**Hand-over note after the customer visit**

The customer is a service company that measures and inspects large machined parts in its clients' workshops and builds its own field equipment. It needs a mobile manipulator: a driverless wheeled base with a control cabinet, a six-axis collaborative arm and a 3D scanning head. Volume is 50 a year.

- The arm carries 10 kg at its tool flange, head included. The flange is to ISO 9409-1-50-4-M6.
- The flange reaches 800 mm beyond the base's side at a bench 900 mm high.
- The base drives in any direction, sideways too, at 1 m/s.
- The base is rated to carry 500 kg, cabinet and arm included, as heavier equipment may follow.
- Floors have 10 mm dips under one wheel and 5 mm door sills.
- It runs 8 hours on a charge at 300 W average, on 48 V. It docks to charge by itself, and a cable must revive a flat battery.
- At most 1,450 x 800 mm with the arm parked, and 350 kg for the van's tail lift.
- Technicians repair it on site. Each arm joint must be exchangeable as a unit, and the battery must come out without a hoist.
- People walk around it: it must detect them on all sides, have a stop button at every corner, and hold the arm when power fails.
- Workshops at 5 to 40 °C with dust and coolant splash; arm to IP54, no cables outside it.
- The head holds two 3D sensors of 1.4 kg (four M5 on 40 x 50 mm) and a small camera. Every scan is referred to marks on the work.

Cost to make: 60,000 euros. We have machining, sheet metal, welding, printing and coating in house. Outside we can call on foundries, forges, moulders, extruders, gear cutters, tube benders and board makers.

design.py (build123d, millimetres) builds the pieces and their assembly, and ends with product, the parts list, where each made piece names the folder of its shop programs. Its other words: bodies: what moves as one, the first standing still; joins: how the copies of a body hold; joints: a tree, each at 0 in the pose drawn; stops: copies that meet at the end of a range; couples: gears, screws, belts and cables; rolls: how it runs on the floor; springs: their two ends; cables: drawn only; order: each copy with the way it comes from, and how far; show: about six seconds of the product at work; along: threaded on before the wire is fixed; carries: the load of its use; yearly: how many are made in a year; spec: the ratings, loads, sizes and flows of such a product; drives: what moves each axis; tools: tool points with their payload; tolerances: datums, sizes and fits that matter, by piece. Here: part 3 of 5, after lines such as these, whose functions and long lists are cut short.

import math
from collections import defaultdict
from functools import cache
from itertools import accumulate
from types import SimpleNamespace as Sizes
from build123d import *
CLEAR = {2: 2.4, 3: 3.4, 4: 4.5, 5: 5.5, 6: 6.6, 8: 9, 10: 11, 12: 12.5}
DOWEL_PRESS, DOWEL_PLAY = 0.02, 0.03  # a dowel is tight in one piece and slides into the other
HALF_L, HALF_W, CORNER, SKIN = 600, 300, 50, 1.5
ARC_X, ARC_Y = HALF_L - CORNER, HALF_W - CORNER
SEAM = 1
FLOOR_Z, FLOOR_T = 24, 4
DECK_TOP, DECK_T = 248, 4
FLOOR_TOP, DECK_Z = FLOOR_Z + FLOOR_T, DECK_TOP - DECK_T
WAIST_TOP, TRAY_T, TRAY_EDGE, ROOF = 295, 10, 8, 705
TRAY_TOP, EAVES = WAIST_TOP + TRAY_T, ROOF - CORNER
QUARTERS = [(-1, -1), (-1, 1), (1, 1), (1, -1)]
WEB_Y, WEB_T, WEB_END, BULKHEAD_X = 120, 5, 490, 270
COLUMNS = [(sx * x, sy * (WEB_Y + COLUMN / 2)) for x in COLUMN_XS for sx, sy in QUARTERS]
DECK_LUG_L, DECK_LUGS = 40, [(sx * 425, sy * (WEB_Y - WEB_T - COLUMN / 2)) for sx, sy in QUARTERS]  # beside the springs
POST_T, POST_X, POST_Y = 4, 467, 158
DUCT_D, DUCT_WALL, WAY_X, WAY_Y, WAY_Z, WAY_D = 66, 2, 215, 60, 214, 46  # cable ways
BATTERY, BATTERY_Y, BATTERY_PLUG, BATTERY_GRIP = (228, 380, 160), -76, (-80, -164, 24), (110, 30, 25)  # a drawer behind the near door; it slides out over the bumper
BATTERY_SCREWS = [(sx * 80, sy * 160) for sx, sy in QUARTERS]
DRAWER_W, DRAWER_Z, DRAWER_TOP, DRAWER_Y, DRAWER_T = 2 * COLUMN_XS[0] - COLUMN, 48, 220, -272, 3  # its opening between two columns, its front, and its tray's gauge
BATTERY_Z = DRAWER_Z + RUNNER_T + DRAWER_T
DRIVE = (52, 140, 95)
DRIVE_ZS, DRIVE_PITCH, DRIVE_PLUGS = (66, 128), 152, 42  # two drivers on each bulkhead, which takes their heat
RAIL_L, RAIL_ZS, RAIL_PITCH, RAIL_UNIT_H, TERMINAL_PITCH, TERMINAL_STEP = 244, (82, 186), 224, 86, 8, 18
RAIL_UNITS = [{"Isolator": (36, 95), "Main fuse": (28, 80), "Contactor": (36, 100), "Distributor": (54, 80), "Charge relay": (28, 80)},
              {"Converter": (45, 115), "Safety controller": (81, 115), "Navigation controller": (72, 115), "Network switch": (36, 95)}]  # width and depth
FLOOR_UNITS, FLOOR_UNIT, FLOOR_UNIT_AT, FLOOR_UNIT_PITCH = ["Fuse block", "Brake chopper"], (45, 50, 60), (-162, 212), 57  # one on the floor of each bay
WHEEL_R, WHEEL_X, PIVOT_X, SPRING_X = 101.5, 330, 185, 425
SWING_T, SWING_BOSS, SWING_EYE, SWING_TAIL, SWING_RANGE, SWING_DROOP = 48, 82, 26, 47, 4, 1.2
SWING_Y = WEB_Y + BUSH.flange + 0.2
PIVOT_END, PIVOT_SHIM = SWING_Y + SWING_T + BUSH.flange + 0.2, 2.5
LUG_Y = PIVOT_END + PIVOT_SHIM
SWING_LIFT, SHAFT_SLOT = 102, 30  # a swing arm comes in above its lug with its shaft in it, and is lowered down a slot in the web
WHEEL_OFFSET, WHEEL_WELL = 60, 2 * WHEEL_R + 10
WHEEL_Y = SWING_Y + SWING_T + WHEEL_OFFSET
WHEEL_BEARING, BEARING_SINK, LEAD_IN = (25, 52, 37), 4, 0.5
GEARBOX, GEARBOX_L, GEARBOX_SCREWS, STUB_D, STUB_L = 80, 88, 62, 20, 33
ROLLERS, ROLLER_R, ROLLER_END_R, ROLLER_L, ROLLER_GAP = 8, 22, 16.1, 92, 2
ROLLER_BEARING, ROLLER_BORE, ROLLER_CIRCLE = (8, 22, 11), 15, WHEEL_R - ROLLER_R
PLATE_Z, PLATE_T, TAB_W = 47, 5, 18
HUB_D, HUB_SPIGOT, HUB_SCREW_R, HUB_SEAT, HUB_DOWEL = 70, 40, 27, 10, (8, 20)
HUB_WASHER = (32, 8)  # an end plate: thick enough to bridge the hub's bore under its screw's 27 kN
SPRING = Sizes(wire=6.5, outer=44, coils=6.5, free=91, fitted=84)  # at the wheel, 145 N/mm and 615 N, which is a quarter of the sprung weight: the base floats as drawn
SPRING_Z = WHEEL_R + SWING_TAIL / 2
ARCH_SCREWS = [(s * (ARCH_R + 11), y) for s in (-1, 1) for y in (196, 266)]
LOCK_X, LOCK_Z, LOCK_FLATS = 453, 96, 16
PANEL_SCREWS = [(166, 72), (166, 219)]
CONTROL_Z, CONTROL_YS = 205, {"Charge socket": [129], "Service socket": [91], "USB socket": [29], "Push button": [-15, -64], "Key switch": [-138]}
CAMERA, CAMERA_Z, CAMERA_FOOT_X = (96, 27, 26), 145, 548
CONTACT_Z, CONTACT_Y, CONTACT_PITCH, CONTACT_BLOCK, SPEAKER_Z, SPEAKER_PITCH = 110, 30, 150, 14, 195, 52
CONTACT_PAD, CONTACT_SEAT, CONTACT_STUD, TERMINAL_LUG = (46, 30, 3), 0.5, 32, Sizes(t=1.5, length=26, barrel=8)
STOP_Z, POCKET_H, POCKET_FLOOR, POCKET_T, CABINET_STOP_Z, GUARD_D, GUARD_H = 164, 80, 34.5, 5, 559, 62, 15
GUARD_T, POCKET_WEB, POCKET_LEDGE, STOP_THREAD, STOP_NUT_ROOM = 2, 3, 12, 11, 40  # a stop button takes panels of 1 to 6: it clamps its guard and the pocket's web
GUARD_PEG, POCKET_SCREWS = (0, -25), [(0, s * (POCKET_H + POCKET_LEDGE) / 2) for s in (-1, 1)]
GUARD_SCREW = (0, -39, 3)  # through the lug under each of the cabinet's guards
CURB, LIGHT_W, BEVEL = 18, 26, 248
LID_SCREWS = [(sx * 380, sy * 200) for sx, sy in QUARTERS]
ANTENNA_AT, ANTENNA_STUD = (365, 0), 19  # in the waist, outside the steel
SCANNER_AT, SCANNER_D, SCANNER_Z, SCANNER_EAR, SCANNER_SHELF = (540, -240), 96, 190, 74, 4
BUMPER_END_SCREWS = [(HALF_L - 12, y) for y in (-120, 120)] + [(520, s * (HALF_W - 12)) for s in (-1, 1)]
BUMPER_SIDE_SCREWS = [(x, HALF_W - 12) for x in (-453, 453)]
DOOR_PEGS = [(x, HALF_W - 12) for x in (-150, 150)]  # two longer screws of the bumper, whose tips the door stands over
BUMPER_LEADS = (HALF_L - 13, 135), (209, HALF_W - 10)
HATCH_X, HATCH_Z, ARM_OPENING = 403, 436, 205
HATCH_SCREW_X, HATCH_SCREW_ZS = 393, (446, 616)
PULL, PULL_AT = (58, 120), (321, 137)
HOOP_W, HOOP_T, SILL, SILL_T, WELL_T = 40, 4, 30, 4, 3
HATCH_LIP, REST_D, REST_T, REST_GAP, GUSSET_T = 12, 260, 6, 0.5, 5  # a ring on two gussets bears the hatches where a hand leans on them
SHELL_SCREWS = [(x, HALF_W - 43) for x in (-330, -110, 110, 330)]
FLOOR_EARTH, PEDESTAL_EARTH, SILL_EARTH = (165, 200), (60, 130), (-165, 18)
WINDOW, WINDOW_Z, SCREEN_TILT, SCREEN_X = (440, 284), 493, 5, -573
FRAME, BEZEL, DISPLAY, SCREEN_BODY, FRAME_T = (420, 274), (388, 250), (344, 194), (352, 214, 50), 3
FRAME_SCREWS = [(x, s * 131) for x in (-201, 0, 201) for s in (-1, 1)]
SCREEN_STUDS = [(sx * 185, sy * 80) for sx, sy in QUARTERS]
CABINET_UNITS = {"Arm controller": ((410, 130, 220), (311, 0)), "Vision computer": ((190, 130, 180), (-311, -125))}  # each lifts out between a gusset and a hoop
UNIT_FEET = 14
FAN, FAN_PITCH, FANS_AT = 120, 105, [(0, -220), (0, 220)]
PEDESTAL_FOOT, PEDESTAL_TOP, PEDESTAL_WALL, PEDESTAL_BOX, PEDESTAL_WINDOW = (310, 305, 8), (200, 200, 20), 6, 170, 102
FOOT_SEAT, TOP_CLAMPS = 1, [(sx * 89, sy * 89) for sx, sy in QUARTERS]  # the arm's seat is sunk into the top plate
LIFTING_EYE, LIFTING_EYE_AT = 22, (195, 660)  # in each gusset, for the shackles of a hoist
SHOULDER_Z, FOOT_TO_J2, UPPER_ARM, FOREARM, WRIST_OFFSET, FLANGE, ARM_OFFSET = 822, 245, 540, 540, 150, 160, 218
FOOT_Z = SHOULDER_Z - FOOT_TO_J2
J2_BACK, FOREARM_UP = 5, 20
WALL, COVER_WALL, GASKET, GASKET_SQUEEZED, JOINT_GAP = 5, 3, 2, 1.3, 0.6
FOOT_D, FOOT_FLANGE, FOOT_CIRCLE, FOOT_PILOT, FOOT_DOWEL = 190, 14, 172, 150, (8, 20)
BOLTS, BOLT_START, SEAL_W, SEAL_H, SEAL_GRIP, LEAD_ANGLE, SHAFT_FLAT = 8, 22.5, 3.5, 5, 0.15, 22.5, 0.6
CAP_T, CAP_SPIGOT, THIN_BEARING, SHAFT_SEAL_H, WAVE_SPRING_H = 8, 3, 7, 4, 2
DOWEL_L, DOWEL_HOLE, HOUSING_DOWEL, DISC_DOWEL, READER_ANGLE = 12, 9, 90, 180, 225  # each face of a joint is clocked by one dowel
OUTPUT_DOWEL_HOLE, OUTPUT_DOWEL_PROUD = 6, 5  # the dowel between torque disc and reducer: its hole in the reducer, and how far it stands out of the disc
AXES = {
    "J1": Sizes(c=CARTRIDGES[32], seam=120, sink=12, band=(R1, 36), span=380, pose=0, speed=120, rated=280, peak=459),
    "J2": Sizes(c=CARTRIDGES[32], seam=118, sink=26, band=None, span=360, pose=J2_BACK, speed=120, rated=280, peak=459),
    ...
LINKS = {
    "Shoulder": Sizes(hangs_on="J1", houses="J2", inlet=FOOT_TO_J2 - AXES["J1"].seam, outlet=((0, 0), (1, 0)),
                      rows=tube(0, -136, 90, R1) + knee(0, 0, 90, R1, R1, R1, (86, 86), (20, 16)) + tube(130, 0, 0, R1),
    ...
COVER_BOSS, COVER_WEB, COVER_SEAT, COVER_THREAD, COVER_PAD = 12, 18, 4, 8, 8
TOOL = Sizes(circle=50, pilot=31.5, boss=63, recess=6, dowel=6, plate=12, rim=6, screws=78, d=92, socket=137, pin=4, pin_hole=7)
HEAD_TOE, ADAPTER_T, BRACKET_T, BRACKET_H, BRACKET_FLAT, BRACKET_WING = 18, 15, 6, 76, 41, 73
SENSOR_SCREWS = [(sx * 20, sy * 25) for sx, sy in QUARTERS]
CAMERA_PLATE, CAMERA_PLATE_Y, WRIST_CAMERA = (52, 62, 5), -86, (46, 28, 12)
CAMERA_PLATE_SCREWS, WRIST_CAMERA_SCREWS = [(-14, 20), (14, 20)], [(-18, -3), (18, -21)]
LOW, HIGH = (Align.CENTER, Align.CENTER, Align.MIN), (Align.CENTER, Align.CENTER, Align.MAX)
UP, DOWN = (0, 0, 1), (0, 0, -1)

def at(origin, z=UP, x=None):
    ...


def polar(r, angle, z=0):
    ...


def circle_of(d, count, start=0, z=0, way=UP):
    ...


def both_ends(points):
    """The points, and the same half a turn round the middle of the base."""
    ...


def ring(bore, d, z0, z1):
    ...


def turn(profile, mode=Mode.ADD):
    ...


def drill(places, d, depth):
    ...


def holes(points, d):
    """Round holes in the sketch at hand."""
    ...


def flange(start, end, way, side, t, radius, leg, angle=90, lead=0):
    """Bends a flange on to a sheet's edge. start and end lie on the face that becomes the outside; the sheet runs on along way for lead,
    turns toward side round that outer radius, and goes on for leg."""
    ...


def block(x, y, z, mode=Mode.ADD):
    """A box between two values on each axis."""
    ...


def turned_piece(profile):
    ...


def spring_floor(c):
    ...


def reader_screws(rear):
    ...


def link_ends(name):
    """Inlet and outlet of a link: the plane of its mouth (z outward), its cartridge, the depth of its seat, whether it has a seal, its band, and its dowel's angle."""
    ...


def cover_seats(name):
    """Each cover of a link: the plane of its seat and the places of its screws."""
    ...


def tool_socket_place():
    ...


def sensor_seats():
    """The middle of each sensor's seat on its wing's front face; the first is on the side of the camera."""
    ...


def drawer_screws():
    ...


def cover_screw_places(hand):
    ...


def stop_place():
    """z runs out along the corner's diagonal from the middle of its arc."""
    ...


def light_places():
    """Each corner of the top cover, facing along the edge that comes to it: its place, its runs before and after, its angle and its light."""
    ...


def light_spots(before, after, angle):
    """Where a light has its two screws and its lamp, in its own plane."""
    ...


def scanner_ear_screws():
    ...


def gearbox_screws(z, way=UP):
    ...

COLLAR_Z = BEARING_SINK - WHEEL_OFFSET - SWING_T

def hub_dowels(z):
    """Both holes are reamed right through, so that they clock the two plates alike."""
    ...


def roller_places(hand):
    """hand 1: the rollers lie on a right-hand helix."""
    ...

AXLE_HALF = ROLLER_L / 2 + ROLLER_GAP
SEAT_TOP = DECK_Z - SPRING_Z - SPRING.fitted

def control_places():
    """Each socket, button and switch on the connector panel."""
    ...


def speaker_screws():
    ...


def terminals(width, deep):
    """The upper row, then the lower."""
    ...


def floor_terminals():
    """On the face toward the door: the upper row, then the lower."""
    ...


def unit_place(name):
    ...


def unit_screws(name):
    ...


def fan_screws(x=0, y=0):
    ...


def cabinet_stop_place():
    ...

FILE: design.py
def make_cabinet_side():
    edge, bend = HATCH_X + SEAM / 2, 2 * SKIN
    with BuildPart() as side:
        with BuildSketch(Plane.XZ.offset(-HALF_W)):
            with Locations((0, (TRAY_TOP + bend + EAVES) / 2)):
                Rectangle(2 * ARC_X, EAVES - TRAY_TOP - bend)
            with Locations([(s * (ARC_X + HATCH_X - 22) / 2, TRAY_TOP + bend / 2) for s in (-1, 1)]):
                Rectangle(ARC_X - HATCH_X + 22, bend)
            with Locations((0, TRAY_TOP + bend / 2)):
                Rectangle(156, bend)
            with Locations((0, HATCH_Z - SEAM / 2 + 200)):
                RectangleRounded(2 * edge, 400, 12, mode=Mode.SUBTRACT)
        extrude(amount=SKIN)
        for s in (1, -1):
            flange((s * edge, HALF_W, EAVES), (s * ARC_X, HALF_W, EAVES), UP, (0, -1, 0), SKIN, CORNER, 0)
            flange((s * 80, HALF_W, TRAY_TOP + bend), (s * (HATCH_X - 24), HALF_W, TRAY_TOP + bend), DOWN, (0, -1, 0), SKIN, bend, 50)
        drill([(*p, TRAY_TOP + SKIN) for p in SHELL_SCREWS], CLEAR[4], SKIN)
    return side.part


BALL_AXIS = at((0, 0, 0), (1, 1, 1), (1, -1, 0))


def make_ball_corner():
    with BuildPart() as corner:
        with Locations(BALL_AXIS.inverse()):
            Sphere(CORNER, 0, 90, 90, align=None)
        Sphere(CORNER - SKIN, mode=Mode.SUBTRACT)
    return corner.part


def hatch_screw_places():
    return [at((s * HATCH_SCREW_X, HALF_W, z), (0, 1, 0)) for s in (-1, 1) for z in HATCH_SCREW_ZS] + [at((0, HALF_W, HATCH_SCREW_ZS[0]), (0, 1, 0))]


def make_hatch():
    edge, ridge, bend = HATCH_X - SEAM / 2, SEAM / 2, 2 * SKIN
    start, end = REST_D / 2 + 5, HATCH_X - HOOP_W / 2 - 8  # of the lips along the ridge
    with BuildPart() as hatch:
        with BuildSketch(Plane.XY.offset(ROOF)):
            with Locations((0, (ridge + ARC_Y) / 2)):
                Rectangle(2 * edge, ARC_Y - ridge)
            Circle(ARM_OPENING / 2, mode=Mode.SUBTRACT)
            with GridLocations(2 * PULL_AT[0], 0, 2, 1), Locations((0, PULL_AT[1])):
                RectangleRounded(PULL[0] - 7.6, PULL[1] - 7.6, 2, mode=Mode.SUBTRACT)
            with GridLocations(start + end, 0, 2, 1), Locations((0, ridge + bend / 2)):
                Rectangle(end - start + 4, bend, mode=Mode.SUBTRACT)
        extrude(amount=-SKIN)
        flange((-edge, ARC_Y, ROOF), (edge, ARC_Y, ROOF), (0, 1, 0), DOWN, SKIN, CORNER, EAVES - HATCH_Z - SEAM / 2)
        fillet(hatch.edges().filter_by(Axis.Y).group_by(Axis.Z)[0], 11)
        for s in (1, -1):
            flange((s * start, ridge + bend, ROOF), (s * end, ridge + bend, ROOF), (0, -1, 0), DOWN, SKIN, bend, HATCH_LIP)
        drill(hatch_screw_places(), CLEAR[4], SKIN)
    return hatch.part


def make_pull():
    w, length = PULL[0] - 8, PULL[1] - 8
    with BuildPart() as pull:
        with BuildSketch():
            RectangleRounded(*PULL, 2)
        extrude(amount=2)
        with BuildSketch():
            RectangleRounded(w, length, 2)
        extrude(amount=-14)
        with BuildSketch(Plane.XZ):
            for s in (1, -1):
                Polygon(*[(s * w / 2, -SKIN), (s * w / 2, -8), (s * (w / 2 + 0.8), -SKIN)][::s], align=None)
        extrude(amount=12, both=True)
        with BuildSketch(Plane.XY.offset(2)):
            RectangleRounded(w - 3, length - 16, 4)
        extrude(amount=-14.5, mode=Mode.SUBTRACT)
    return pull.part


def make_hoop():
    h, top = HOOP_W / 2, ROOF - SKIN
    with BuildPart() as hoop:
        block((-h, h), (-ARC_Y, ARC_Y), (top - HOOP_T, top))
        for s in (1, -1):
            flange((-h, s * ARC_Y, top), (h, s * ARC_Y, top), (0, s, 0), DOWN, HOOP_T, CORNER - SKIN, EAVES - TRAY_TOP)
            drill([at((HATCH_SCREW_X - HATCH_X, s * HALF_W, z), (0, s, 0)) for z in HATCH_SCREW_ZS], 4, 10)
    return hoop.part


def make_sill():
    with BuildPart() as sill:
        with BuildSketch(Plane.YZ):
            Polygon((0, 0), (SILL, 0), (SILL, SILL_T), (SILL_T, SILL_T), (SILL_T, SILL), (0, SILL), align=None)
        extrude(amount=HATCH_X - HOOP_W / 2, both=True)
        drill([at((0, 0, SILL / 2), (0, -1, 0)), Pos(*SILL_EARTH, SILL_T)], 4, SILL_T)
    return sill.part

def screen_place():
    """The middle of the well's floor, seen from outside."""
    return Pos(SCREEN_X, 0, WINDOW_Z) * Rot(0, SCREEN_TILT, 0) * at((0, 0, 0), (-1, 0, 0), (0, -1, 0))


def make_screen_well():
    t, bend = WELL_T, 2 * WELL_T
    w, h = WINDOW[0] / 2 + t - bend, WINDOW[1] / 2 + t - bend
    wall = Plane(screen_place().inverse() * at((SKIN - HALF_L, 0, 0), (-1, 0, 0)))
    reach = lambda y: (wall.origin - Vector(0, y, 0)).dot(wall.z_dir) / wall.z_dir.Z
    with BuildPart() as well:
        with BuildSketch():
            Rectangle(2 * w, 2 * h)
            RectangleRounded(SCREEN_BODY[0] + 2, SCREEN_BODY[1] + 2, 4, mode=Mode.SUBTRACT)
            holes(FRAME_SCREWS, 3)
            holes(SCREEN_STUDS, CLEAR[4])
        extrude(amount=-t)
        for s in (1, -1):
            flange((1 - w, s * h, -t), (w - 1, s * h, -t), (0, s, 0), UP, t, bend, min(reach(s * (h + bend)), reach(s * (h + bend - t))) + t - bend)
            flange((s * w, 1 - h, -t), (s * w, h - 1, -t), (s, 0, 0), UP, t, bend, 60)
        split(bisect_by=wall, keep=Keep.BOTTOM)
    return well.part


def make_screen_frame():
    with BuildPart() as frame:
        with BuildSketch():
            RectangleRounded(*FRAME, 3)
            RectangleRounded(SCREEN_BODY[0] + 2, SCREEN_BODY[1] + 2, 4, mode=Mode.SUBTRACT)
            holes(FRAME_SCREWS, CLEAR[3])
            holes(SCREEN_STUDS, CLEAR[4])
        extrude(amount=FRAME_T)
    return frame.part


def make_touch_screen():
    with BuildPart() as screen:
        with BuildSketch():
            RectangleRounded(*BEZEL, 4)
        extrude(amount=5)
        with BuildSketch():
            RectangleRounded(*SCREEN_BODY[:2], 4)
        extrude(amount=-SCREEN_BODY[2])
        with Locations(SCREEN_STUDS):
            Cylinder(2, 12, align=HIGH)
        with Locations((0, 0, 5)):
            Box(*DISPLAY, 2, align=HIGH, mode=Mode.SUBTRACT)
    return screen.part


def make_display():
    with BuildPart() as display:
        with Locations((0, 0, 3)):
            Box(*DISPLAY, 1.5, align=LOW)
    return display.part


def make_cabinet_unit(name):
    length, width, high = CABINET_UNITS[name][0]
    with BuildPart() as unit:
        with BuildSketch(Plane.XY.offset(UNIT_FEET)):
            RectangleRounded(length, width, 5)
        extrude(amount=high)
        with BuildSketch(Plane.XZ):
            for s in (1, -1):
                Polygon(*[(s * (length / 2 + u), z) for u, z in ((-6, 0), (19, 0), (19, 3), (0, 3), (0, UNIT_FEET), (-6, UNIT_FEET))][::s], align=None)
        extrude(amount=width / 2 - 15, both=True)
        drill(unit_screws(name), CLEAR[5], 3)
        with Locations((0, 0, UNIT_FEET + high)), GridLocations(0, 16, 1, int(width // 16) - 2):
            Box(length - 40, 8, 8, align=HIGH, mode=Mode.SUBTRACT)
    return unit.part


def make_fan():
    with BuildPart() as fan:
        with BuildSketch():
            RectangleRounded(FAN, FAN, 6)
            Circle(FAN / 2 - 3, mode=Mode.SUBTRACT)
            Circle(21)
            with PolarLocations(FAN / 4 + 8, 7):
                Rectangle(FAN / 2 - 19, 3)
            holes(fan_screws(), CLEAR[4])
        extrude(amount=25)
    return fan.part


PEDESTAL_H = FOOT_Z + FOOT_SEAT - PEDESTAL_TOP[2] - TRAY_TOP - PEDESTAL_FOOT[2]


def make_pedestal_foot():
    with BuildPart() as foot:
        with BuildSketch():
            RectangleRounded(*PEDESTAL_FOOT[:2], 15)
            holes(COLUMNS[:4], CLEAR[10])
            holes([(0, 0)], DUCT_D + 50)
            holes([PEDESTAL_EARTH], 4)
        extrude(amount=PEDESTAL_FOOT[2])
    return foot.part


def make_pedestal_wall(below, above):
    with BuildPart() as wall:
        with BuildSketch():
            Polygon((-below / 2, 0), (below / 2, 0), (above / 2, PEDESTAL_H), (-above / 2, PEDESTAL_H), align=None)
            with Locations((0, PEDESTAL_WINDOW)):
                SlotOverall(130, 80, rotation=90, mode=Mode.SUBTRACT)
        extrude(amount=PEDESTAL_WALL / 2, both=True)
    return wall.part


REST_Z = ROOF - SKIN - REST_GAP - REST_T


def make_gusset():
    rib, top, lip = PEDESTAL_BOX / 2, PEDESTAL_TOP[0] / 2, ROOF - 2 * SKIN - HATCH_LIP - REST_GAP
    under, inner, tip = FOOT_Z + FOOT_SEAT - PEDESTAL_TOP[2], ARM_OPENING / 2 + 1, 240
    with BuildPart() as gusset:
        with BuildSketch():
            Polygon((rib, under - 60), (rib + 25, under - 60), (tip, lip - 20), (tip, lip), (REST_D / 2, lip), (REST_D / 2, REST_Z), (inner, REST_Z), (top, FOOT_Z), (top, under), (rib, under), align=None)
            holes([LIFTING_EYE_AT], LIFTING_EYE)
        extrude(amount=GUSSET_T / 2, both=True)
    return gusset.part


def make_hatch_rest():
    return turned_piece(ring(ARM_OPENING + 2, REST_D, 0, REST_T))


def pedestal_top_blank(bore):
    with BuildPart() as blank:
        with BuildSketch(Plane.XY.offset(FOOT_SEAT)):
            RectangleRounded(*PEDESTAL_TOP[:2], 20)
            holes(TOP_CLAMPS, CLEAR[6])
            holes([(0, 0)], bore)
        extrude(amount=-PEDESTAL_TOP[2])
    return blank.part


def make_pedestal_top():  # faced and bored after welding
    seat, pilot = FOOT_D / 2 + 1, FOOT_PILOT / 2
    with BuildPart() as top:
        add(pedestal_top_blank(FOOT_PILOT))
        turn([(0, FOOT_SEAT), (seat, FOOT_SEAT), (seat, 0), (pilot + LEAD_IN, 0), (pilot, -LEAD_IN), (0, -LEAD_IN)], Mode.SUBTRACT)
        drill(circle_of(FOOT_CIRCLE, 4, 45), 8, PEDESTAL_TOP[2])
        drill(circle_of(FOOT_CIRCLE, 1), FOOT_DOWEL[0] - DOWEL_PRESS, FOOT_DOWEL[1] / 2)
    return top.part


# ================================================================ Where each copy goes, on which body, and in what order
PLACES, BODIES = defaultdict(list), defaultdict(list)
JOINS, JOINTS, COUPLES, DRIVES, STOPS, SPRINGS, WHEELS, CABLES = [], [], [], [], [], [], [], []
FLIP = Rot(180, 0, 0)
ENDS, SIDES = [Location(), Rot(0, 0, 180)], [Location(), FLIP]


def point(place, x=0, y=0, z=0):
    return [round(v, 4) for v in (place * Pos(x, y, z)).position]


def heading(place, way=UP):
    return [round(v, 6) for v in ((place * Pos(*way)).position - place.position).normalized()]


def join(kind, first, *others):
    JOINS.extend([first, other, kind] for other in others)


class Bench:
    """The steps that build one group. Places and ways in are given in its frame."""

    def __init__(self, frame=Location(), body="chassis"):
        self.frame, self.body, self.steps = frame, body, []

    def on(self, frame=Location(), body=None):
        """The same bench, seen from another frame or body."""
        other = Bench(self.frame * frame, body or self.body)
        other.steps = self.steps
        return other

    def copy(self, piece, place=Location()):
        PLACES[piece].append(self.frame * place)
        BODIES[self.body].append(name := f"{piece}-{len(PLACES[piece])}")
        return name

    def bring(self, names, way=UP, travel=60, first=None):
        """first: a move out of its place that comes before the way out."""
        path = {"path": [[v * Vector(move).length for v in heading(self.frame, move)] for move in (first, Vector(way).normalized() * travel)]} if first else {"from": heading(self.frame, way), "travel": travel}
        self.steps.append({"put": names, **(path if self.steps else {})})
        return names

    def put(self, piece, place=Location(), way=UP, travel=60, first=None):
        return self.bring([self.copy(piece, place)], way, travel, first)[0]

    def pour(self, piece):
        # moulded on what is there, in a die
        self.steps.append({"put": [name := self.copy(piece)], "in_place": "poured"})
        return name

    def screw(self, piece, places, travel=70):
        """Screws and nuts, each along its own axis; those that lie alike go in one step."""
        ways = defaultdict(list)
        for place in places:
            ways[tuple(heading(place))].append(self.copy(piece, place))
        return [name for way, names in ways.items() for name in self.bring(names, way, travel)]

    def lock(self, piece, places, travel=70):
        """Screws that go in with medium-strength thread lock."""
        return self.screw(f"{piece}, thread lock", places, travel)

    def fit(self, name, group, way=UP, travel=60, first=None):
        self.steps.append({"group": name, "steps": group.steps})
        self.bring(["@" + name], way, travel, first)


def hinge(name, on, moves, place, **more):
    JOINTS.append({"name": name, "type": "hinge", "on": on, "moves": moves, "at": point(place), "axis": heading(place), **more})


def ball_bearing(inside, outside, size, place):
    """Both rings of a bearing, each on the body of its bench."""
    return [inside.copy(f"Bearing {size} inner", place), outside.copy(f"Bearing {size} outer", place)]


def panel_device(bench, piece, place, grip, nut=0):
    """A button or socket from the front, its nut from behind, turned so many degrees."""
    name = bench.on(place).put(piece, travel=45)
    bench.screw("Panel nut", [place * Pos(0, 0, -grip) * Rot(0, 0, nut) * FLIP], 42)
    return name


def build_chassis(line):
    floor = line.put("Floor plate")
    webs = {s: line.put(name, at((0, s * WEB_Y, 0), (0, -s, 0), (s, 0, 0)), travel=250) for s, name in ((-1, "Drawer web"), (1, "Rail web"))}
    join("weld", floor, *webs.values())
    for s in (-1, 1):
        join("weld", line.put("Bulkhead", at((s * BULKHEAD_X, 0, 0), (1, 0, 0), (0, 1, 0)), travel=250), floor, *webs.values())
    for x, y in COLUMNS:
        join("weld", line.put("Column", Pos(x, y, FLOOR_TOP), travel=250), floor, webs[math.copysign(1, y)])
    sill = line.put("Drawer sill", at((0, DRAWER_Y, 0), (0, -1, 0), (1, 0, 0)), travel=250)
    join("weld", sill, floor)
    for s in (-1, 1):
        runner = line.put("Drawer runner", Pos(s * DRAWER_W / 2, (DRAWER_Y + WEB_Y - WEB_T) / 2, DRAWER_Z) * Rot(0, 0, 90 * s), (0, -1, 0), 420)
        join("weld", runner, sill, *webs.values())
    for x, y in DECK_LUGS:
        join("weld", line.put("Deck lug", Pos(x, y, DECK_Z), travel=50), webs[math.copysign(1, y)])
    for sx, sy in QUARTERS:  # each lug is tacked with a pivot sleeve, its shim and its screw as the jig
        join("weld", line.put("Pivot lug", at((sx * PIVOT_X, sy * LUG_Y, WHEEL_R), (0, sy, 0), (sx, 0, 0)), travel=250), floor, webs[sy])
    join("weld", floor, *(line.put(name, end, travel=250) for end in ENDS for name in ("Stop post", "Scanner post")))


def build_roller(wheel, place, number):
    axle = Bench(wheel.frame * place, wheel.body)
    roller = axle.on(body=f"roller {number}")
    core, tyre = roller.put("Roller core"), roller.pour("Roller tyre")
    join("overmould", tyre, core)
    seats = (ROLLER_L / 2 - ROLLER_BEARING[2], -ROLLER_L / 2)
    join("press", core, axle.bring(ball_bearing(axle, roller, "8x22x11", Pos(0, 0, seats[1])), DOWN, 15)[1])
    axle.put("Roller sleeve", Pos(0, 0, -seats[0]), travel=90)
    join("press", core, axle.bring(ball_bearing(axle, roller, "8x22x11", Pos(0, 0, seats[0])), UP, 15)[1])
    fork = wheel.on(place)
    fork.fit(f"roller {number}", axle, (1, 0, 0), 50)
    fork.bring([fork.copy("Roller shim", side * Pos(0, 0, ROLLER_L / 2)) for side in SIDES], (1, 0, 0), 35)  # picked to suit the tabs as bent
    fork.put("Roller axle", travel=130)
    fork.screw("Flange nut M6", [side * Pos(0, 0, AXLE_HALF + PLATE_T) for side in SIDES], 14)
    hinge(f"roller {number}", wheel.body, roller.body, axle.frame)
    return tyre


def corner(sx, sy, number):
    """A wheel's two bodies, and the frames of its pivot and its axle."""
    return f"swing arm {number}", f"wheel {number}", at((sx * PIVOT_X, sy * SWING_Y, WHEEL_R), (0, sy, 0), (sx, 0, 0)), at((sx * WHEEL_X, sy * WHEEL_Y, WHEEL_R), (0, sy, 0), UP)


def build_suspension(line, sx, sy, number):
    swing, body, pivot, axle = corner(sx, sy, number)
    arm = Bench(pivot, swing)
    shaft, world = arm.on(pivot.inverse() * axle, body), arm.on(pivot.inverse())
    carrier = arm.put("Swing arm")
    join("press", carrier, arm.put("Pivot bush", way=DOWN, travel=25), arm.put("Pivot bush", Pos(0, 0, SWING_T) * FLIP, travel=25))
    arm.on(body="chassis").put("Pivot sleeve", Pos(0, 0, WEB_Y - SWING_Y), travel=60)
    inner, outer = shaft.bring(ball_bearing(shaft, shaft.on(body=swing), "25x52x37", Pos(0, 0, COLLAR_Z)), DOWN, 45)
    join("press", carrier, outer)
    spindle = shaft.put("Wheel shaft", way=DOWN, travel=125)  # on the bench press, with the inner ring supported
    shaft.put("Outer bearing spacer", travel=85)
    join("press", spindle, inner, *(shaft.put(key, way=(1, 0, 0), travel=10) for key in ("Gearbox key", "Hub key")))  # both keys are tapped into P9 keyways, drawn size for size
    tail = (sx * SPRING_X, sy * (SWING_Y + SWING_T / 2))
    stops = [world.screw(piece, [at((*tail, WHEEL_R + s * SWING_TAIL / 2), (0, 0, s))], 18)[0] for piece, s in (("Rubber buffer", 1), ("Rebound stop, thread lock", -1))]
    line.fit(swing, arm, (0, sy, 0), 230, first=(0, 0, SWING_LIFT))
    line.put("Pivot shim", pivot * Pos(0, 0, PIVOT_END - SWING_Y), travel=95)  # picked to suit the fork as welded
    line.screw("Screw M12x90", [pivot * Pos(0, 0, WEB_Y - WEB_T - SWING_Y) * FLIP], 95)
    line.screw("Lock nut M12", [pivot * Pos(0, 0, LUG_Y + WEB_T - SWING_Y)], 28)
    spring = line.put("Spring", Pos(*tail, SPRING_Z), travel=130)
    SPRINGS.append({"copy": spring, "from": [swing, [*tail, SPRING_Z]], "to": ["chassis", [*tail, SPRING_Z + SPRING.fitted]]})
    # A wheel rises 10, of which the full load takes 6, and drops 3 before it meets rubber, so all four stay loaded with one over a dip of 12.
    hinge(swing, "chassis", swing, at(pivot.position, (0, -sx, 0)), range=[-SWING_DROOP, SWING_RANGE])
    STOPS.append({"joint": swing, "at": SWING_RANGE, "between": [stops[0], f"Spring seat-{number}"]})
    STOPS.append({"joint": swing, "at": -SWING_DROOP, "between": [stops[1], "Floor plate-1"]})


def build_wheel(line, sx, sy, number):
    swing, body, pivot, axle = corner(sx, sy, number)
    gearbox = pivot * Pos(WHEEL_X - PIVOT_X, 0, 0)
    motor = [line.on(body=swing).copy("Gearmotor", gearbox), line.on(body=body).copy("Gearmotor output", axle * Pos(0, 0, -WHEEL_OFFSET - SWING_T))]
    line.bring(motor, UP, 220, first=(0, -sy * (STUB_L + 3), 0))
    line.on(gearbox, swing).lock("Screw M6x50", gearbox_screws(SWING_T - 8), 55)

    wheel, hand = Bench(axle, body), sx * sy
    hub = wheel.put("Wheel hub")
    for side in SIDES:
        join("press", hub, *wheel.on(side).screw("Dowel 8x20", hub_dowels(PLATE_Z + PLATE_T - HUB_DOWEL[1]), 25))
        wheel.on(side).put(("Right" if hand > 0 else "Left") + " mecanum plate", travel=20)
        wheel.on(side).lock("Button screw M6x16", circle_of(2 * HUB_SCREW_R, 4, 45, PLATE_Z + PLATE_T), 20)
    tyres = [build_roller(wheel, place, ROLLERS * (number - 1) + k + 1) for k, place in enumerate(roller_places(hand))]
    mount = line.on(axle, body)
    mount.fit(body, wheel, UP, 130)
    mount.put("Hub washer", Pos(0, 0, HUB_SEAT), travel=50)
    mount.lock("Screw M10x25", [Pos(0, 0, HUB_SEAT + HUB_WASHER[1])])
    arch = line.on(ENDS[sy < 0] * Pos(sx * sy * WHEEL_X, 0, 0))
    arch.put("Wheel arch", travel=220)
    arch.screw("Button screw M4x6", [Pos(*p, FLOOR_TOP + SKIN) for p in ARCH_SCREWS], 220)
    hinge(body, swing, body, at(axle.position, (0, 1, 0)))
    DRIVES.append({"joint": body, "by": motor, "rated": 23.2, "peak": 68, "speed": 850, "brake": True})
    WHEELS.append([body, *tyres])


def rail_places():
    places = []
    for z, units in zip(RAIL_ZS, RAIL_UNITS):
        names = [n for name in units for n in [name] * (2 if name == "Contactor" else 1)]
        edge = -sum(units[n][0] + 2 for n in names) / 2
        for name in names:
            places.append((name, at((edge + units[name][0] / 2 + 1, WEB_Y, z), (0, 1, 0), (-1, 0, 0)), units[name]))
            edge += units[name][0] + 2
    return places


def driver_place(number):
    """On the bulkhead nearest to its wheel, where a hand reaches it once the battery is out."""
    sx, sy = QUARTERS[number - 1]
    return at((sx * (BULKHEAD_X - WEB_T / 2), 0, DRIVE_ZS[sx * sy < 0]), (-sx, 0, 0), UP)


def build_base_electrics(line):
    for sx, sy in QUARTERS:
        web, bulkhead = ("Drawer web-1", "Rail web-1")[sy > 0], f"Bulkhead-{1 + (sx > 0)}"
        join("snap", line.on(at((sx * WAY_X, sy * (WEB_Y - WEB_T / 2), WAY_Z), (0, sy, 0))).put("Grommet", travel=200), web)
        join("snap", line.on(at((sx * BULKHEAD_X, sy * WAY_Y, WAY_Z), (sx, 0, 0))).put("Grommet", travel=370), bulkhead)
    join("glue", "Floor plate-1", *line.bring([line.copy("Large sleeve", Pos(*p, FLOOR_Z)) for p in both_ends(BUMPER_LEADS)], UP, 15))
    for name, end in zip(FLOOR_UNITS, ENDS):
        bay = line.on(end * Pos(*FLOOR_UNIT_AT, FLOOR_TOP))
        bay.put(name, travel=230, first=(0, 22, 0))
        bay.screw("Button screw M4x8", [Pos(s * FLOOR_UNIT_PITCH / 2, 0, 3) for s in (-1, 1)], 20)
    for number in range(1, len(QUARTERS) + 1):
        wall = line.on(driver_place(number))
        wall.put("Wheel driver", way=(1, 0, 0), travel=220, first=(0, 0, 6))
        wall.screw("Button screw M4x8", [Pos(0, s * DRIVE_PITCH / 2, 3) for s in (-1, 1)], 120)
    rails = {}
    for z in RAIL_ZS:
        wall = line.on(at((0, WEB_Y, z), (0, 1, 0), (-1, 0, 0)))
        rails[z] = wall.put("DIN rail", travel=190)
        wall.screw("Button screw M4x6", [Pos(s * RAIL_PITCH / 2, 0, 1) for s in (-1, 1)], 40)
    for name, place, _ in rail_places():
        join("snap", line.on(place).put(name, travel=190), rails[round(place.position.Z)])
    camera = Bench(ENDS[1])
    camera.put("Camera bracket")
    back = camera.on(at((HALF_L + 1 - CAMERA[2], 0, CAMERA_Z), (1, 0, 0), (0, 1, 0)))
    back.bring([back.copy("Depth camera"), back.copy("Camera window")], UP, 30)
    back.lock("Screw M3x8", [at((x, 0, -3), DOWN) for x in (-22.5, 22.5)], 15)
    line.fit("camera", camera, UP, 230)
    line.screw("Button screw M4x8", [Pos(16 - CAMERA_FOOT_X, y, FLOOR_TOP + 3) for y in (-25, 25)], 230)


def lug_seat():
    """Behind the charging block, a washer and a nut."""
    return -SKIN - CONTACT_BLOCK - 1.6 - 5.2


def build_covers(line):
    for end in ENDS:
        pocket = line.on(end * stop_place())
        pocket.put("Stop pocket", travel=60)
        pocket.screw("Tapping screw 2.9x13", [Pos(*p, POCKET_FLOOR - POCKET_T - POST_T) * FLIP for p in POCKET_SCREWS], 20)
        pocket.put("Stop guard", Pos(0, 0, POCKET_FLOOR), travel=30)
        panel_device(pocket, "Stop button", Pos(0, 0, POCKET_FLOOR + GUARD_T), GUARD_T + POCKET_WEB)
        for hand, name in ((1, "Stop corner cover"), (-1, "Scanner corner cover")):
            line.on(end).put(name, way=(1, hand, 0), travel=150)
            line.on(end).screw("Button screw M4x6", cover_screw_places(hand), 15)
    front, rear = (Bench(at((s * HALF_L, 0, 0), (s, 0, 0), (0, s, 0))) for s in (-1, 1))
    join("weld", front.put("Connector panel"), front.put("Control channel", way=DOWN, travel=20))
    for name, place in control_places():
        panel_device(front, name, place, SKIN)
    rear.put("Charging panel")
    rear.put("Charging block", Pos(0, CONTACT_Z), DOWN, 25)
    for s in (-1, 1):
        contact, lug = rear.on(Pos(s * CONTACT_Y, CONTACT_Z)), lug_seat()  # the lug is clamped between two nuts, so no plastic lies in the current's way
        contact.put("Charging contact", Pos(0, 0, CONTACT_SEAT), travel=40)
        contact.put("Washer M6", Pos(0, 0, -SKIN - CONTACT_BLOCK) * FLIP, DOWN, 20)
        contact.screw("Nut M6", [Pos(0, 0, lug + 5.2) * FLIP], 20)
        contact.put("Cable lug", Pos(0, 0, lug), DOWN, 15)
        contact.screw("Nut M6", [Pos(0, 0, lug - TERMINAL_LUG.t) * FLIP], 15)
    rear.put("Speaker", Pos(0, SPEAKER_Z, -SKIN), DOWN, 35)
    rear.screw("Button screw M4x8", [Pos(*p) for p in speaker_screws() + [(s * CONTACT_PITCH / 2, CONTACT_Z) for s in (-1, 1)]], 15)
    for name, panel in (("connector panel", front), ("charging panel", rear)):
        line.on(panel.frame).fit(name, panel, UP, 80)
        line.on(panel.frame).screw("Button screw M4x6", [Pos(s * y, z) for y, z in PANEL_SCREWS for s in (-1, 1)], 15)
    for side, end in enumerate(ENDS, 1):
        door = Bench(end)
        door.put("Side door")
        for s in (-1, 1):  # the locks are drawn shut and rigid; a quarter turn lets the door tilt out and lift off
            lock = door.on(at((s * LOCK_X, HALF_W, LOCK_Z), (0, 1, 0), (s, 0, 0)))
            lock.put("Cam lock", travel=20)
            lock.screw("Lock ring", [Pos(0, 0, -SKIN) * FLIP], 20)
            lock.put("Lock cam", way=DOWN, travel=15)
            lock.put("Cam washer", Pos(0, 0, -15), DOWN, 10)
            lock.screw("Button screw M4x8", [Pos(0, 0, -15) * FLIP], 15)
        line.fit(f"door {side}", door, UP, 240)
    for name, screws, way in (("End bumper", BUMPER_END_SCREWS, (1, 0, 0)), ("Side bumper", BUMPER_SIDE_SCREWS, (0, 1, 0))):
        for end in ENDS:
            line.on(end).put(name, way=way, travel=160)
            line.on(end).lock("Button screw M4x8", [at((*p, FLOOR_Z - 3), DOWN) for p in screws], 12)
    line.lock("Button screw M4x10", [at((*p, FLOOR_Z - 3), DOWN) for p in both_ends(DOOR_PEGS)], 12)


def build_deck(line):
    deck = Bench()
    plate = deck.put("Deck")
    for sx, sy in QUARTERS:
        tail = deck.on(Pos(sx * SPRING_X, sy * (SWING_Y + SWING_T / 2)))
        tail.put("Spring seat", Pos(0, 0, DECK_Z - SEAT_TOP), DOWN, 20)
        tail.lock("Button screw M8x20", [Pos(0, 0, DECK_TOP)], 25)
    for k, end in enumerate(ENDS, 1):
        scanner = Bench(end * Pos(*SCANNER_AT, SCANNER_Z))
        scanner.put("Scanner bracket")
        scanner.put("Laser scanner", travel=70)
        scanner.lock("Screw M5x10", circle_of(50, 3, 270, -SCANNER_SHELF, DOWN), 15)
        deck.fit(f"scanner {k}", scanner, DOWN, 70)
        deck.on(scanner.frame).lock("Screw M4x8", [at((*p, DECK_Z - SCANNER_Z - SCANNER_SHELF), DOWN) for p in scanner_ear_screws()], 15)
    for place, before, after, angle, name in light_places():
        *screws, lamp = light_spots(before, after, angle)
        join("glue", plate, deck.put("Small sleeve", place * lamp * FLIP, DOWN, 14), deck.put("Lamp", place * lamp, travel=10))
        deck.put(name, place, travel=25)
        deck.screw("Tapping screw 2.9x13", [place * s * Pos(0, 0, -DECK_T) * FLIP for s in screws], 15)
    line.fit("deck", deck, UP, 130)
    line.lock("Button screw M8x25", [Pos(*p, DECK_TOP) for p in DECK_LUGS], 30)  # they draw the deck down on to the springs
    line.screw("Cover standoff", [Pos(*p, DECK_TOP) for p in LID_SCREWS], 15)
    lid, mast = Bench(), Pos(*ANTENNA_AT, DECK_TOP + CURB)
    lid.put("Top cover")
    lid.put("Antenna", mast, travel=15)
    lid.screw("Lock ring", [mast * Pos(0, 0, -SKIN) * FLIP], 15)
    line.fit("top cover", lid)
    line.screw("Button screw M4x6", [Pos(*p, DECK_TOP + CURB) for p in LID_SCREWS], 15)
    line.put("Cable duct", Pos(0, 0, DECK_TOP))
    line.bring([line.copy("Waist spacer", Pos(*p, DECK_TOP)) for p in COLUMNS], UP, 50)


def sill_place():
    return Pos(0, HALF_W - SKIN, HATCH_SCREW_ZS[0] - SILL / 2) * Rot(0, 0, 180)


def earth_studs():
    """On the cabinet's floor, on the pedestal and on the shell."""
    return [Pos(*FLOOR_EARTH, TRAY_TOP), Pos(*PEDESTAL_EARTH, TRAY_TOP + PEDESTAL_FOOT[2]), sill_place() * Pos(*SILL_EARTH, SILL_T)]


def build_shell():
    shell = Bench()
    rear = shell.put("Rear cabinet end")
    sides = [shell.on(end).put("Cabinet side", way=(0, 1, 0)) for end in ENDS]
    front = shell.put("Front cabinet end", ENDS[1], (-1, 0, 0))
    for panel in (rear, front):
        join("weld", panel, *sides)  # butt welds, dressed flush
    for k, (sx, sy) in enumerate(QUARTERS):
        ball = shell.put("Ball corner", Pos(sx * ARC_X, sy * ARC_Y, EAVES) * Rot(0, 0, 180 - 90 * k) * BALL_AXIS, (sx, sy, 1))
        join("weld", ball, rear if sx > 0 else front, sides[sy < 0])
    hoops = [shell.on(end).put("Hoop", Pos(HATCH_X, 0, 0), DOWN, 420) for end in ENDS]
    for hoop, panel in zip(hoops, (rear, front)):
        join("weld", hoop, panel, *sides)
    for end, side in zip(ENDS, sides):
        join("weld", shell.on(end).put("Sill", sill_place(), (0, -1, 0)), side, *hoops)
    screen = shell.on(screen_place())
    join("weld", screen.put("Screen well", way=DOWN, travel=60), front)
    screen.put("Screen frame", travel=60)
    screen.screw("Button screw M3x6", [Pos(*p, FRAME_T) for p in FRAME_SCREWS], 10)
    join("glue", *screen.bring([screen.copy(name, Pos(0, 0, FRAME_T)) for name in ("Touch screen", "Display")], UP, 100))
    screen.screw("Nut M4", [Pos(*p, -WELL_T) * FLIP for p in SCREEN_STUDS], 15)
    for end in ENDS:
        stop = shell.on(end * cabinet_stop_place())
        stop.put("Saddle guard", travel=30)
        inside = lambda half: CORNER - math.sqrt((CORNER - SKIN) ** 2 - half ** 2)  # how deep a nut's flats meet the corner
        stop.lock("Screw M4x10", [Pos(GUARD_SCREW)], 15)
        stop.screw("Nut M4", [Pos(*GUARD_SCREW[:2], -inside(3.5)) * Rot(0, 0, 90) * FLIP], 15)
        panel_device(stop, "Stop button", Pos(0, 0, GUARD_T), GUARD_T + inside(14), 90)
    return shell


def build_cabinet(line):
    line.put("Cabinet floor")
    pedestal = Bench(Pos(0, 0, TRAY_TOP))
    foot, z, middle = pedestal.put("Pedestal foot"), PEDESTAL_FOOT[2], (PEDESTAL_BOX - PEDESTAL_WALL) / 2
    sides = [pedestal.put("Pedestal side", at((0, s * middle, z), (0, -1, 0), (1, 0, 0))) for s in (-1, 1)]
    ribs = [pedestal.put("Pedestal rib", at((s * middle, 0, z), (1, 0, 0), (0, 1, 0)), travel=260) for s in (-1, 1)]
    top = pedestal.put("Pedestal top", Pos(0, 0, FOOT_Z - TRAY_TOP))
    gussets = [pedestal.put("Gusset", at((0, 0, -TRAY_TOP), (0, -s, 0), (s, 0, 0)), (s, 0, 0)) for s in (-1, 1)]
    for plate in (foot, top):
        join("weld", plate, *sides, *ribs)
    for rib, gusset in zip(ribs, gussets):
        join("weld", rib, gusset, *sides)
    for plate in (top, pedestal.put("Hatch rest", Pos(0, 0, REST_Z - TRAY_TOP))):
        join("weld", plate, *gussets)
    join("press", pedestal.put("Dowel 8x20", Pos(FOOT_CIRCLE / 2, 0, FOOT_Z - TRAY_TOP - FOOT_DOWEL[1] / 2), travel=15), top)
    line.fit("pedestal", pedestal)
    line.lock("Screw M10x90", [Pos(*p, TRAY_TOP + PEDESTAL_FOOT[2]) for p in COLUMNS[:4]], 100)
    line.lock("Screw M10x80", [Pos(*p, TRAY_TOP) for p in COLUMNS[4:]], 100)
    for centre in FANS_AT:
        line.put("Fan", Pos(*centre, TRAY_TOP))
        line.screw("Screw M4x35", [Pos(*p, TRAY_TOP + 25) for p in fan_screws(*centre)], 40)
    line.fit("shell", build_shell(), UP, 420)
    line.lock("Button screw M4x10", [Pos(*p, TRAY_TOP + SKIN) for p in both_ends(SHELL_SCREWS)], 420)
    line.screw("Earth stud", earth_studs(), 20)
    for name in CABINET_UNITS:
        unit = line.on(unit_place(name))
        unit.put(name, travel=420)
        unit.lock("Screw M5x12", unit_screws(name), 420)


def build_hatches(line):
    for k, end in enumerate(ENDS):
        hatch = Bench(end)
        sheet = hatch.put("Hatch")
        join("snap", sheet, *(hatch.put("Pull", Pos(s * PULL_AT[0], PULL_AT[1], ROOF), travel=20) for s in (-1, 1)))
        line.on(end).fit(f"hatch {k + 1}", hatch, (0, 1, 0), 330, first=(0, 3, 17))
        line.on(end).screw("Button screw M4x6", hatch_screw_places(), 15)


def build_battery(line):
    """To change it: the near door off, the plug out, two screws out, and the drawer slides on to a trolley."""
    drawer = Bench()
    drawer.put("Battery tray")
    drawer.put("Battery", Pos(0, BATTERY_Y, BATTERY_Z), travel=60)
    drawer.lock("Button screw M6x12", [at((x, BATTERY_Y + y, BATTERY_Z - DRAWER_T), DOWN) for x, y in BATTERY_SCREWS], 15)
    line.fit("battery", drawer, (0, -1, 0), 470)
    line.lock("Button screw M6x12", drawer_screws(), 40)


def arm_frames():
    turned = Rot(0, 0, -90) * Rot(0, 180, 0)
    shoulder = at((0, 0, SHOULDER_Z), (-1, 0, 0), (0, -1, 0))
    upper_arm = shoulder * Pos(ARM_OFFSET, 0, 0) * Rot(J2_BACK, 0, 0) * turned
    elbow = upper_arm * Pos(UPPER_ARM, -ARM_OFFSET, 0) * Rot(0, FOREARM_UP - J2_BACK - 90, 0) * FLIP
    forearm = elbow * Pos(FOREARM, 0, 0) * Rot(0, 0, -90)
    wrist = forearm * Pos(WRIST_OFFSET, 0, 0) * turned
    return {"Shoulder": shoulder, "Upper arm": upper_arm, "Elbow": elbow, "Forearm": forearm, "Wrist": wrist, "Flange": wrist * at((0, 0, 0), (1, 0, 0), DOWN)}


FRAMES = arm_frames()
CARTRIDGE_PLACES = {}  # each axis: the cartridge's frame on the link that houses it, the same on the link it drives, and the two bodies

# In each link's plane: where the harness turns, how far behind the next board it comes round, the data coupler's middle and way, and its way out to the cover
HARNESS = {
    "Shoulder": Sizes(turns=[(0, -58), (-38, -50)], rise=30, coupler=((-25, -40, 40), (-1, 1, 0)), out=(-1, 1, 0)),
    "Upper arm": Sizes(turns=[(0, 8), (440, 4)], rise=23, coupler=((470, 10, 20), (1, 0, 0)), out=(0, 1, 0)),
    "Elbow": Sizes(turns=[(0, -42), (0, -17)], rise=24, coupler=((-14, -14, 12), (1, 2, 0)), out=(0, 1, 0)),
    "Forearm": Sizes(turns=[(0, -130), (-38, -52)], rise=17, coupler=((-41, -45, 12), (0, 1, 0)), out=(0, 1, 0)),
    "Wrist": Sizes(turns=[(0, -40), (-20, -35)], rise=22, coupler=((-25, -15, 18), (0, 1, 0)), out=(0, 1, 0)),
}


def coupler_place(name):
    return at(*HARNESS[name].coupler)

def build_cartridge(name, fixed, moving, on, moves):
    axis, c = AXES[name], AXES[name].c
    size, rear, kind = c.size, c.rear, c.rear.name.capitalize()
    case = Bench(fixed, on)
    rotor, output = case.on(body=f"{name} rotor"), case.on(fixed.inverse() * moving, moves)
    housing = case.put(f"Motor housing {size}")
    join("press", case.put(f"Dowel {rear.dowel}x{DOWEL_L}", Pos(polar(c.circle / 2, HOUSING_DOWEL, c.flange - DOWEL_L)), travel=15), housing)
    stator = case.put(f"Stator {size}", way=DOWN, travel=70)
    spindle = Bench(fixed, rotor.body)
    shaft, magnets = spindle.put(f"Rotor shaft {size}"), spindle.put(f"Rotor {size}", way=DOWN, travel=90)
    front, back = (spindle.bring(ball_bearing(spindle, spindle.on(body=on), rear.bearing, Pos(0, 0, z)), way, 45) for z, way in ((c.wall_z, UP), (spring_floor(c) + WAVE_SPRING_H, DOWN)))
    case.fit(f"{name} rotor", spindle, DOWN, 95)
    case.put(f"{kind} wave spring", Pos(0, 0, spring_floor(c)), DOWN, 45)
    cap = case.put(f"Rear cap {size}", way=DOWN, travel=45)
    join("glue", cap, case.put(f"{kind} sleeve", Pos(polar(c.lead_r, LEAD_ANGLE, c.cap_back)), DOWN, 14))
    case.lock("Screw M3x16", circle_of(c.cap_circle, 4, 45, c.cap_back, DOWN), 20)
    join("press", case.put(f"{kind} shaft seal", Pos(0, 0, c.flange + 1.5 - SHAFT_SEAL_H), travel=25), housing)
    brake = case.bring([case.copy(f"{c.brake} brake", Pos(0, 0, c.cap_back)), rotor.copy(f"{c.brake} brake disc", Pos(0, 0, c.cap_back))], DOWN, 35)
    case.screw(f"{kind} standoff", circle_of(rear.posts, 4, 0, c.cap_back - 3, DOWN), 12)
    end = Bench(fixed * Pos(0, 0, c.brake_back), rotor.body)
    hub, fast_ring = end.put(f"{kind} encoder hub"), end.put(f"{kind} motor encoder ring", Pos(0, 0, -4), DOWN, 10)
    steady = end.bring(ball_bearing(end.on(body=moves), end, rear.tube_bearing, Pos(0, 0, -4)), DOWN, 10)
    case.fit(f"{name} encoder hub", end, DOWN, 25)
    generator = rotor.put(f"Wave generator {size}", travel=20)
    join("press", rotor.put(f"{kind} tube seal", Pos(0, 0, c.spline_top - 1), travel=10), generator)
    reducer = case.bring([case.copy(f"Circular spline {size}"), case.copy(f"Output bearing outer {size}"), output.copy(f"Output bearing inner {size}"), output.copy(f"Flexspline {size}")], UP, 25)
    case.lock(f"Screw M{c.screw}x{c.lengths[1]}", circle_of(c.circle, 2, 0, c.lengths[1] + 0.5), 50)
    tube_name = output.put(f"Cable tube {size}", travel=170)
    slow_ring = output.put(f"{kind} output encoder ring", Pos(0, 0, c.brake_back - 8.5), DOWN, 10)
    case.put(f"{kind} encoder reader", Pos(0, 0, c.brake_back), DOWN, 25)
    case.lock("Screw M2x10", [at((*p, c.brake_back - 6), DOWN) for p in reader_screws(rear)], 15)
    case.put(f"{kind} driver board", Pos(0, 0, c.board_z) * FLIP, DOWN, 10)
    case.lock("Screw M3x8", circle_of(rear.posts, 4, 0, c.board_z - 1.6, DOWN), 12)
    join("glue", housing, stator, front[1])
    join("glue", shaft, magnets, hub, brake[1], generator)  # the flats carry the torque of brake disc and wave generator
    join("glue", hub, fast_ring)
    join("glue", tube_name, slow_ring, steady[0], reducer[2])
    join("press", shaft, front[0], back[0])
    join("press", hub, steady[1])
    hinge(name, on, moves, fixed * Pos(0, 0, c.bearing_top), range=[-axis.span / 2 - axis.pose, axis.span / 2 - axis.pose])
    hinge(rotor.body, on, rotor.body, fixed * Pos(0, 0, c.wall_z))
    COUPLES.append({"follows": rotor.body, "drive": name, "ratio": -c.ratio, "between": [generator, reducer[3]], "unit": True})
    DRIVES.append({"joint": name, "by": [stator, magnets], "rated": axis.rated, "peak": axis.peak, "speed": axis.speed, "brake": True})
    CARTRIDGE_PLACES[name] = fixed, moving, on, moves
    return case


def build_joint(line, name, fixed, moving, on, link, link_place, dowel=None):
    """Puts an axis's cartridge into the link that houses it, and screws the next link to its output. dowel: the piece and place of one that is pressed into that link on the bench."""
    axis, c, moves = AXES[name], AXES[name].c, link.lower()
    seat = line.on(fixed, on)
    seat.fit(f"{name} cartridge", build_cartridge(name, fixed, moving, on, moves), UP, 140)  # bedded in flange sealant, like the torque disc
    seat.lock(f"Screw M{c.screw}x{c.lengths[0]}", circle_of(c.circle, BOLTS, BOLT_START, c.lengths[0] - 2 * c.screw), 55)
    if axis.band:
        join("glue", seat.put(f"{name} ring", Pos(0, 0, axis.sink), travel=axis.band[1] + c.stack), on.capitalize() + "-1" if on != "chassis" else "Foot-1")
    bench = Bench(moving, moves)
    casting = bench.put(link, moving.inverse() * link_place)
    if dowel:
        join("press", bench.on(moving.inverse() * link_place).put(*dowel, travel=15), casting)
    disc = Bench(moving, moves)
    plate = disc.put(f"Torque disc {c.size}")
    join("press", disc.put(f"Dowel {c.rear.dowel}x{DOWEL_L}", Pos(c.hub_circle / 2, 0, c.output - OUTPUT_DOWEL_PROUD), DOWN, 15), plate)
    join("press", disc.put(f"Dowel {c.rear.dowel}x{DOWEL_L}", Pos(polar(c.circle / 2, DISC_DOWEL, c.stack - c.disc / 2)), DOWN, 15), plate)
    join("glue", plate, disc.put(f"Torque gauge {c.size}", travel=10))
    bench.fit(f"{name} disc", disc, DOWN, 60)
    bench.lock(f"Screw M{c.screw}x{c.lengths[2]}", circle_of(c.circle, BOLTS, BOLT_START, c.stack - c.disc / 2, DOWN), 60)
    join("press", bench.put(f"Lip seal {c.size}", Pos(0, 0, axis.sink + JOINT_GAP), DOWN, 10), casting)
    seat.fit(moves, bench, UP, 70)
    line.on(moving, moves).lock(f"Screw M{c.hub_screw}x{c.lengths[3]}", circle_of(c.hub_circle, BOLTS, BOLT_START, c.stack + 2), 30)


def build_arm(line):
    j1 = AXES["J1"]
    line.put("Foot", Pos(0, 0, FOOT_Z), travel=150)
    line.lock("Screw M8x30", circle_of(FOOT_CIRCLE, 4, 45, FOOT_Z + FOOT_FLANGE), 130)
    fixed, on = Pos(0, 0, FOOT_Z + j1.seam - j1.sink), "chassis"
    for name, link in LINKS.items():
        inlet, outlet = link_ends(name)
        moving = FRAMES[name] * inlet.plane.offset(inlet.c.stack - inlet.depth).location * FLIP
        build_joint(line, link.hangs_on, fixed, moving, on, name, FRAMES[name])
        fixed, on = FRAMES[name] * outlet.plane.offset(-outlet.depth).location, name.lower()
    j6 = AXES["J6"]
    dowel = f"Dowel {TOOL.pin}x{DOWEL_L}", Pos(TOOL.screws / 2, 0, FLANGE - TOOL.plate - TOOL.pin_hole)
    build_joint(line, "J6", fixed, FRAMES["Flange"] * Pos(0, 0, j6.seam - j6.sink), on, "Flange housing", FRAMES["Flange"], dowel)
    for name in LINKS:
        line.on(FRAMES[name], name.lower()).put("Data coupler", coupler_place(name), HARNESS[name].out, 90)
        for cover, (plane, screws) in cover_seats(name).items():
            link = line.on(FRAMES[name], name.lower())
            link.put(f"{cover} gasket", plane.offset((GASKET_SQUEEZED - GASKET) / 2).location, plane.z_dir, 70)
            shell = link.put(f"{cover} cover", way=plane.z_dir, travel=70)
            link.lock("Screw M4x10", [s * Pos(0, 0, COVER_SEAT) for s in screws], 60)
            if name == "Shoulder":
                join("glue", link.put("Status light", way=plane.z_dir, travel=20), shell)


def build_head(line):
    flange_end = line.on(FRAMES["Flange"], "flange housing")
    flange_end.screw("Tool socket", [tool_socket_place()], 20)
    bench = Bench(flange_end.frame, flange_end.body)
    plate = bench.put("Tool flange")
    join("press", bench.put("Dowel 6x28", Pos(TOOL.circle / 2, 0, FLANGE - 7), travel=10), plate)
    flange_end.fit("tool flange", bench, UP, 15)
    flange_end.lock("Screw M4x12", circle_of(TOOL.screws, 4, 45, FLANGE - TOOL.plate + TOOL.rim), 20)
    flange_end.lock("Head socket", [Pos(0, 0, FLANGE - TOOL.recess)], 20)
    flange_end.put("Head adapter", Pos(0, 0, FLANGE), travel=30)
    mount = flange_end.on(Pos(0, 0, FLANGE + ADAPTER_T))
    head = Bench(mount.frame, mount.body)
    head.put("Head bracket")
    for k, seat in enumerate(sensor_seats()):
        wing = head.on(seat)
        wing.put("3D sensor", travel=10)
        wing.lock("Screw M5x12", [at((*p, -BRACKET_T), DOWN) for p in SENSOR_SCREWS], 15)
        back = wing.on(Pos(0, CAMERA_PLATE_Y))
        back.put("Camera plate", way=DOWN, travel=15)
        back.lock("Screw M5x12", [at((*p, -CAMERA_PLATE[2]), DOWN) for p in CAMERA_PLATE_SCREWS], 15)
        if k == 0:
            back.put("Wrist camera", way=DOWN, travel=15)
            back.lock("Screw M3x16", [at((*p, -CAMERA_PLATE[2] - WRIST_CAMERA[2]), DOWN) for p in WRIST_CAMERA_SCREWS], 20)
    mount.fit("head", head, UP, 30)
    mount.lock("Screw M6x30", circle_of(TOOL.circle, 4, 45, BRACKET_T), 35)


LINE = Bench()
build_chassis(LINE)
for build in (build_suspension, build_wheel):
    for number, quarter in enumerate(QUARTERS, 1):
        build(LINE, *quarter, number)
build_base_electrics(LINE)
build_battery(LINE)
build_covers(LINE)
build_deck(LINE)
build_cabinet(LINE)
build_arm(LINE)
build_head(LINE)
build_hatches(LINE)


# ================================================================ Cables
TWIN = ("red", "black")  # two cores side by side


def spot(place, x=0, y=0, z=0):
    return (place * Pos(x, y, z)).position


def cable(d, colour, *route, body="chassis"):
    """Lays a cable from corner to corner, each corner rounded. A body's name among the points holds for those that follow it."""
    if colour == TWIN:
        for core, s in zip(TWIN, (0.45, -0.45)):
            points = [Vector(p) + Vector(s, s, s) for p in route]
            for end, before in ((0, 1), (-1, -2)):
                way = (points[before] - points[end]).normalized()
                points[end] -= way * way.dot(Vector(s, s, s))
            cable(1.2, core, *points, body=body)
        return
    corners = []
    for item in route:
        if isinstance(item, str):
            body = item
        elif not corners or (Vector(item) - corners[-1][1]).length > 1:
            corners.append((body, Vector(item)))
    runs = [b - a for (_, a), (_, b) in zip(corners, corners[1:])]
    need = [0, *(4 * d * math.tan(math.radians(u.get_angle(v) / 2)) + 0.5 for u, v in zip(runs, runs[1:])), 0]
    share = [min(1, (run.length - 0.5) / (a + b + 1e-9)) for run, a, b in zip(runs, need, need[1:])]
    back = [0, *(n * min(a, b) for n, a, b in zip(need[1:], share, share[1:])), 0]
    through = []
    for k, run in enumerate(runs):
        way = run.normalized()
        for (on, p), step in ((corners[k], back[k]), (corners[k + 1], -back[k + 1])):
            through.append([on, [round(v, 2) for v in p + way * step], [round(v, 4) for v in way]])
    CABLES.append({"d": d, "finish": f"{colour} rubber", "through": through})


LANES = defaultdict(int)


def lane(hole, pitch=3.7):
    """The next free place in a cable way, from its middle outward."""
    k = LANES[hole] = LANES[hole] + 1
    return Vector(polar(pitch * math.sqrt(k - 0.7), 137.5 * k))


def bay_y():
    LANES["bay"] += 1
    return HALF_W - 42 + 7 * (LANES["bay"] % 5)


def terminal(unit, k, y, copy=0):
    """A terminal of a unit in a bay, and the corner before it."""
    if unit in FLOOR_UNITS:
        place = ENDS[FLOOR_UNITS.index(unit)] * Pos(*FLOOR_UNIT_AT, FLOOR_TOP) * floor_terminals()[k]
        return [spot(place, z=-8), spot(place, z=y - FLOOR_UNIT_AT[1] - FLOOR_UNIT[1] / 2)]
    place, size = [(place, size) for name, place, size in rail_places() if name == unit][copy]
    p = (place * terminals(*size)[k]).position
    return [p - Vector(0, 8, 0), (p.X, y, p.Z)]


def driver_plug(number, k, shift=0):
    """Plug 1 takes both supplies, plug 0 the bus and the encoder, plug -1 the motor and the safety lines; with the corner before it."""
    place = driver_place(number)
    return [spot(place, -6, k * DRIVE_PLUGS + shift, DRIVE[2] + 10 + out) for out in (0, 26 if place.position.Z > DRIVE_ZS[0] else 34)]


def link(d, colour, a, b):
    y = bay_y()
    cable(d, colour, *terminal(*a[:2], y, *a[2:]), *terminal(*b[:2], y, *b[2:])[::-1])


def from_rails(unit, k, sx):
    """From a terminal to the way through the rail web on that side."""
    y, o = bay_y(), lane(("web", sx, 1))
    return [*terminal(unit, k, y), (sx * WAY_X + o.X, y, WAY_Z + o.Y)], sx * WAY_X + o.X, WAY_Z + o.Y, o, y


def to_end(d, colour, unit, k, place, reach=30):
    """To a device at one end of the base, whose lead leaves along the place's z."""
    sx = math.copysign(1, place.position.X)
    route, x, z, o, _ = from_rails(unit, k, sx)
    cable(d, colour, *route, (x, WAY_Y - sx * o.X, z), (sx * (WEB_END + 16), WAY_Y - sx * o.X, z), spot(place, z=reach), spot(place))


def to_driver(d, colour, unit, k, number, plug, shift=0):
    route, x, z, _, _ = from_rails(unit, k, QUARTERS[number - 1][0])
    end, corner = driver_plug(number, plug, shift)
    cable(d, colour, *route, (x, corner.Y, z), (corner.X, corner.Y, z), corner, end)


OVER_BATTERY = (BATTERY_Z + BATTERY[2] + DECK_Z) / 2
WINDOW_LEVEL = TRAY_TOP + PEDESTAL_FOOT[2] + PEDESTAL_WINDOW


def to_cabinet(d, colour, unit, k, out, *onward):
    """Up the duct, and out through the pedestal's window on that side."""
    route, x, z, _, _ = from_rails(unit, k, 1)
    o = lane("duct", 7)
    over = OVER_BATTERY - o.X / 5
    cable(d, colour, *route, (x, o.Y, z), (DRAWER_W / 2 + 10, o.Y, over), (o.X, o.Y, over), (o.X, o.Y, WINDOW_LEVEL + o.X), (out * (PEDESTAL_BOX / 2 + 35), o.Y, WINDOW_LEVEL + o.X), *onward)


def socket(unit, y, z, reach=30):
    """A socket on the inner face of a unit in the cabinet, and the corner before it."""
    (_, width, _), (x, middle) = CABINET_UNITS[unit]
    return [(x - math.copysign(width / 2 + out, x), middle + y, TRAY_TOP + UNIT_FEET + z) for out in (0, reach)]


def behind(name):
    """The backs of the connector panel's devices of one kind."""
    return [at((38 - HALF_L - place.position.Z, -place.position.X, CONTROL_Z), (1, 0, 0)) for device, place in control_places() if device == name]
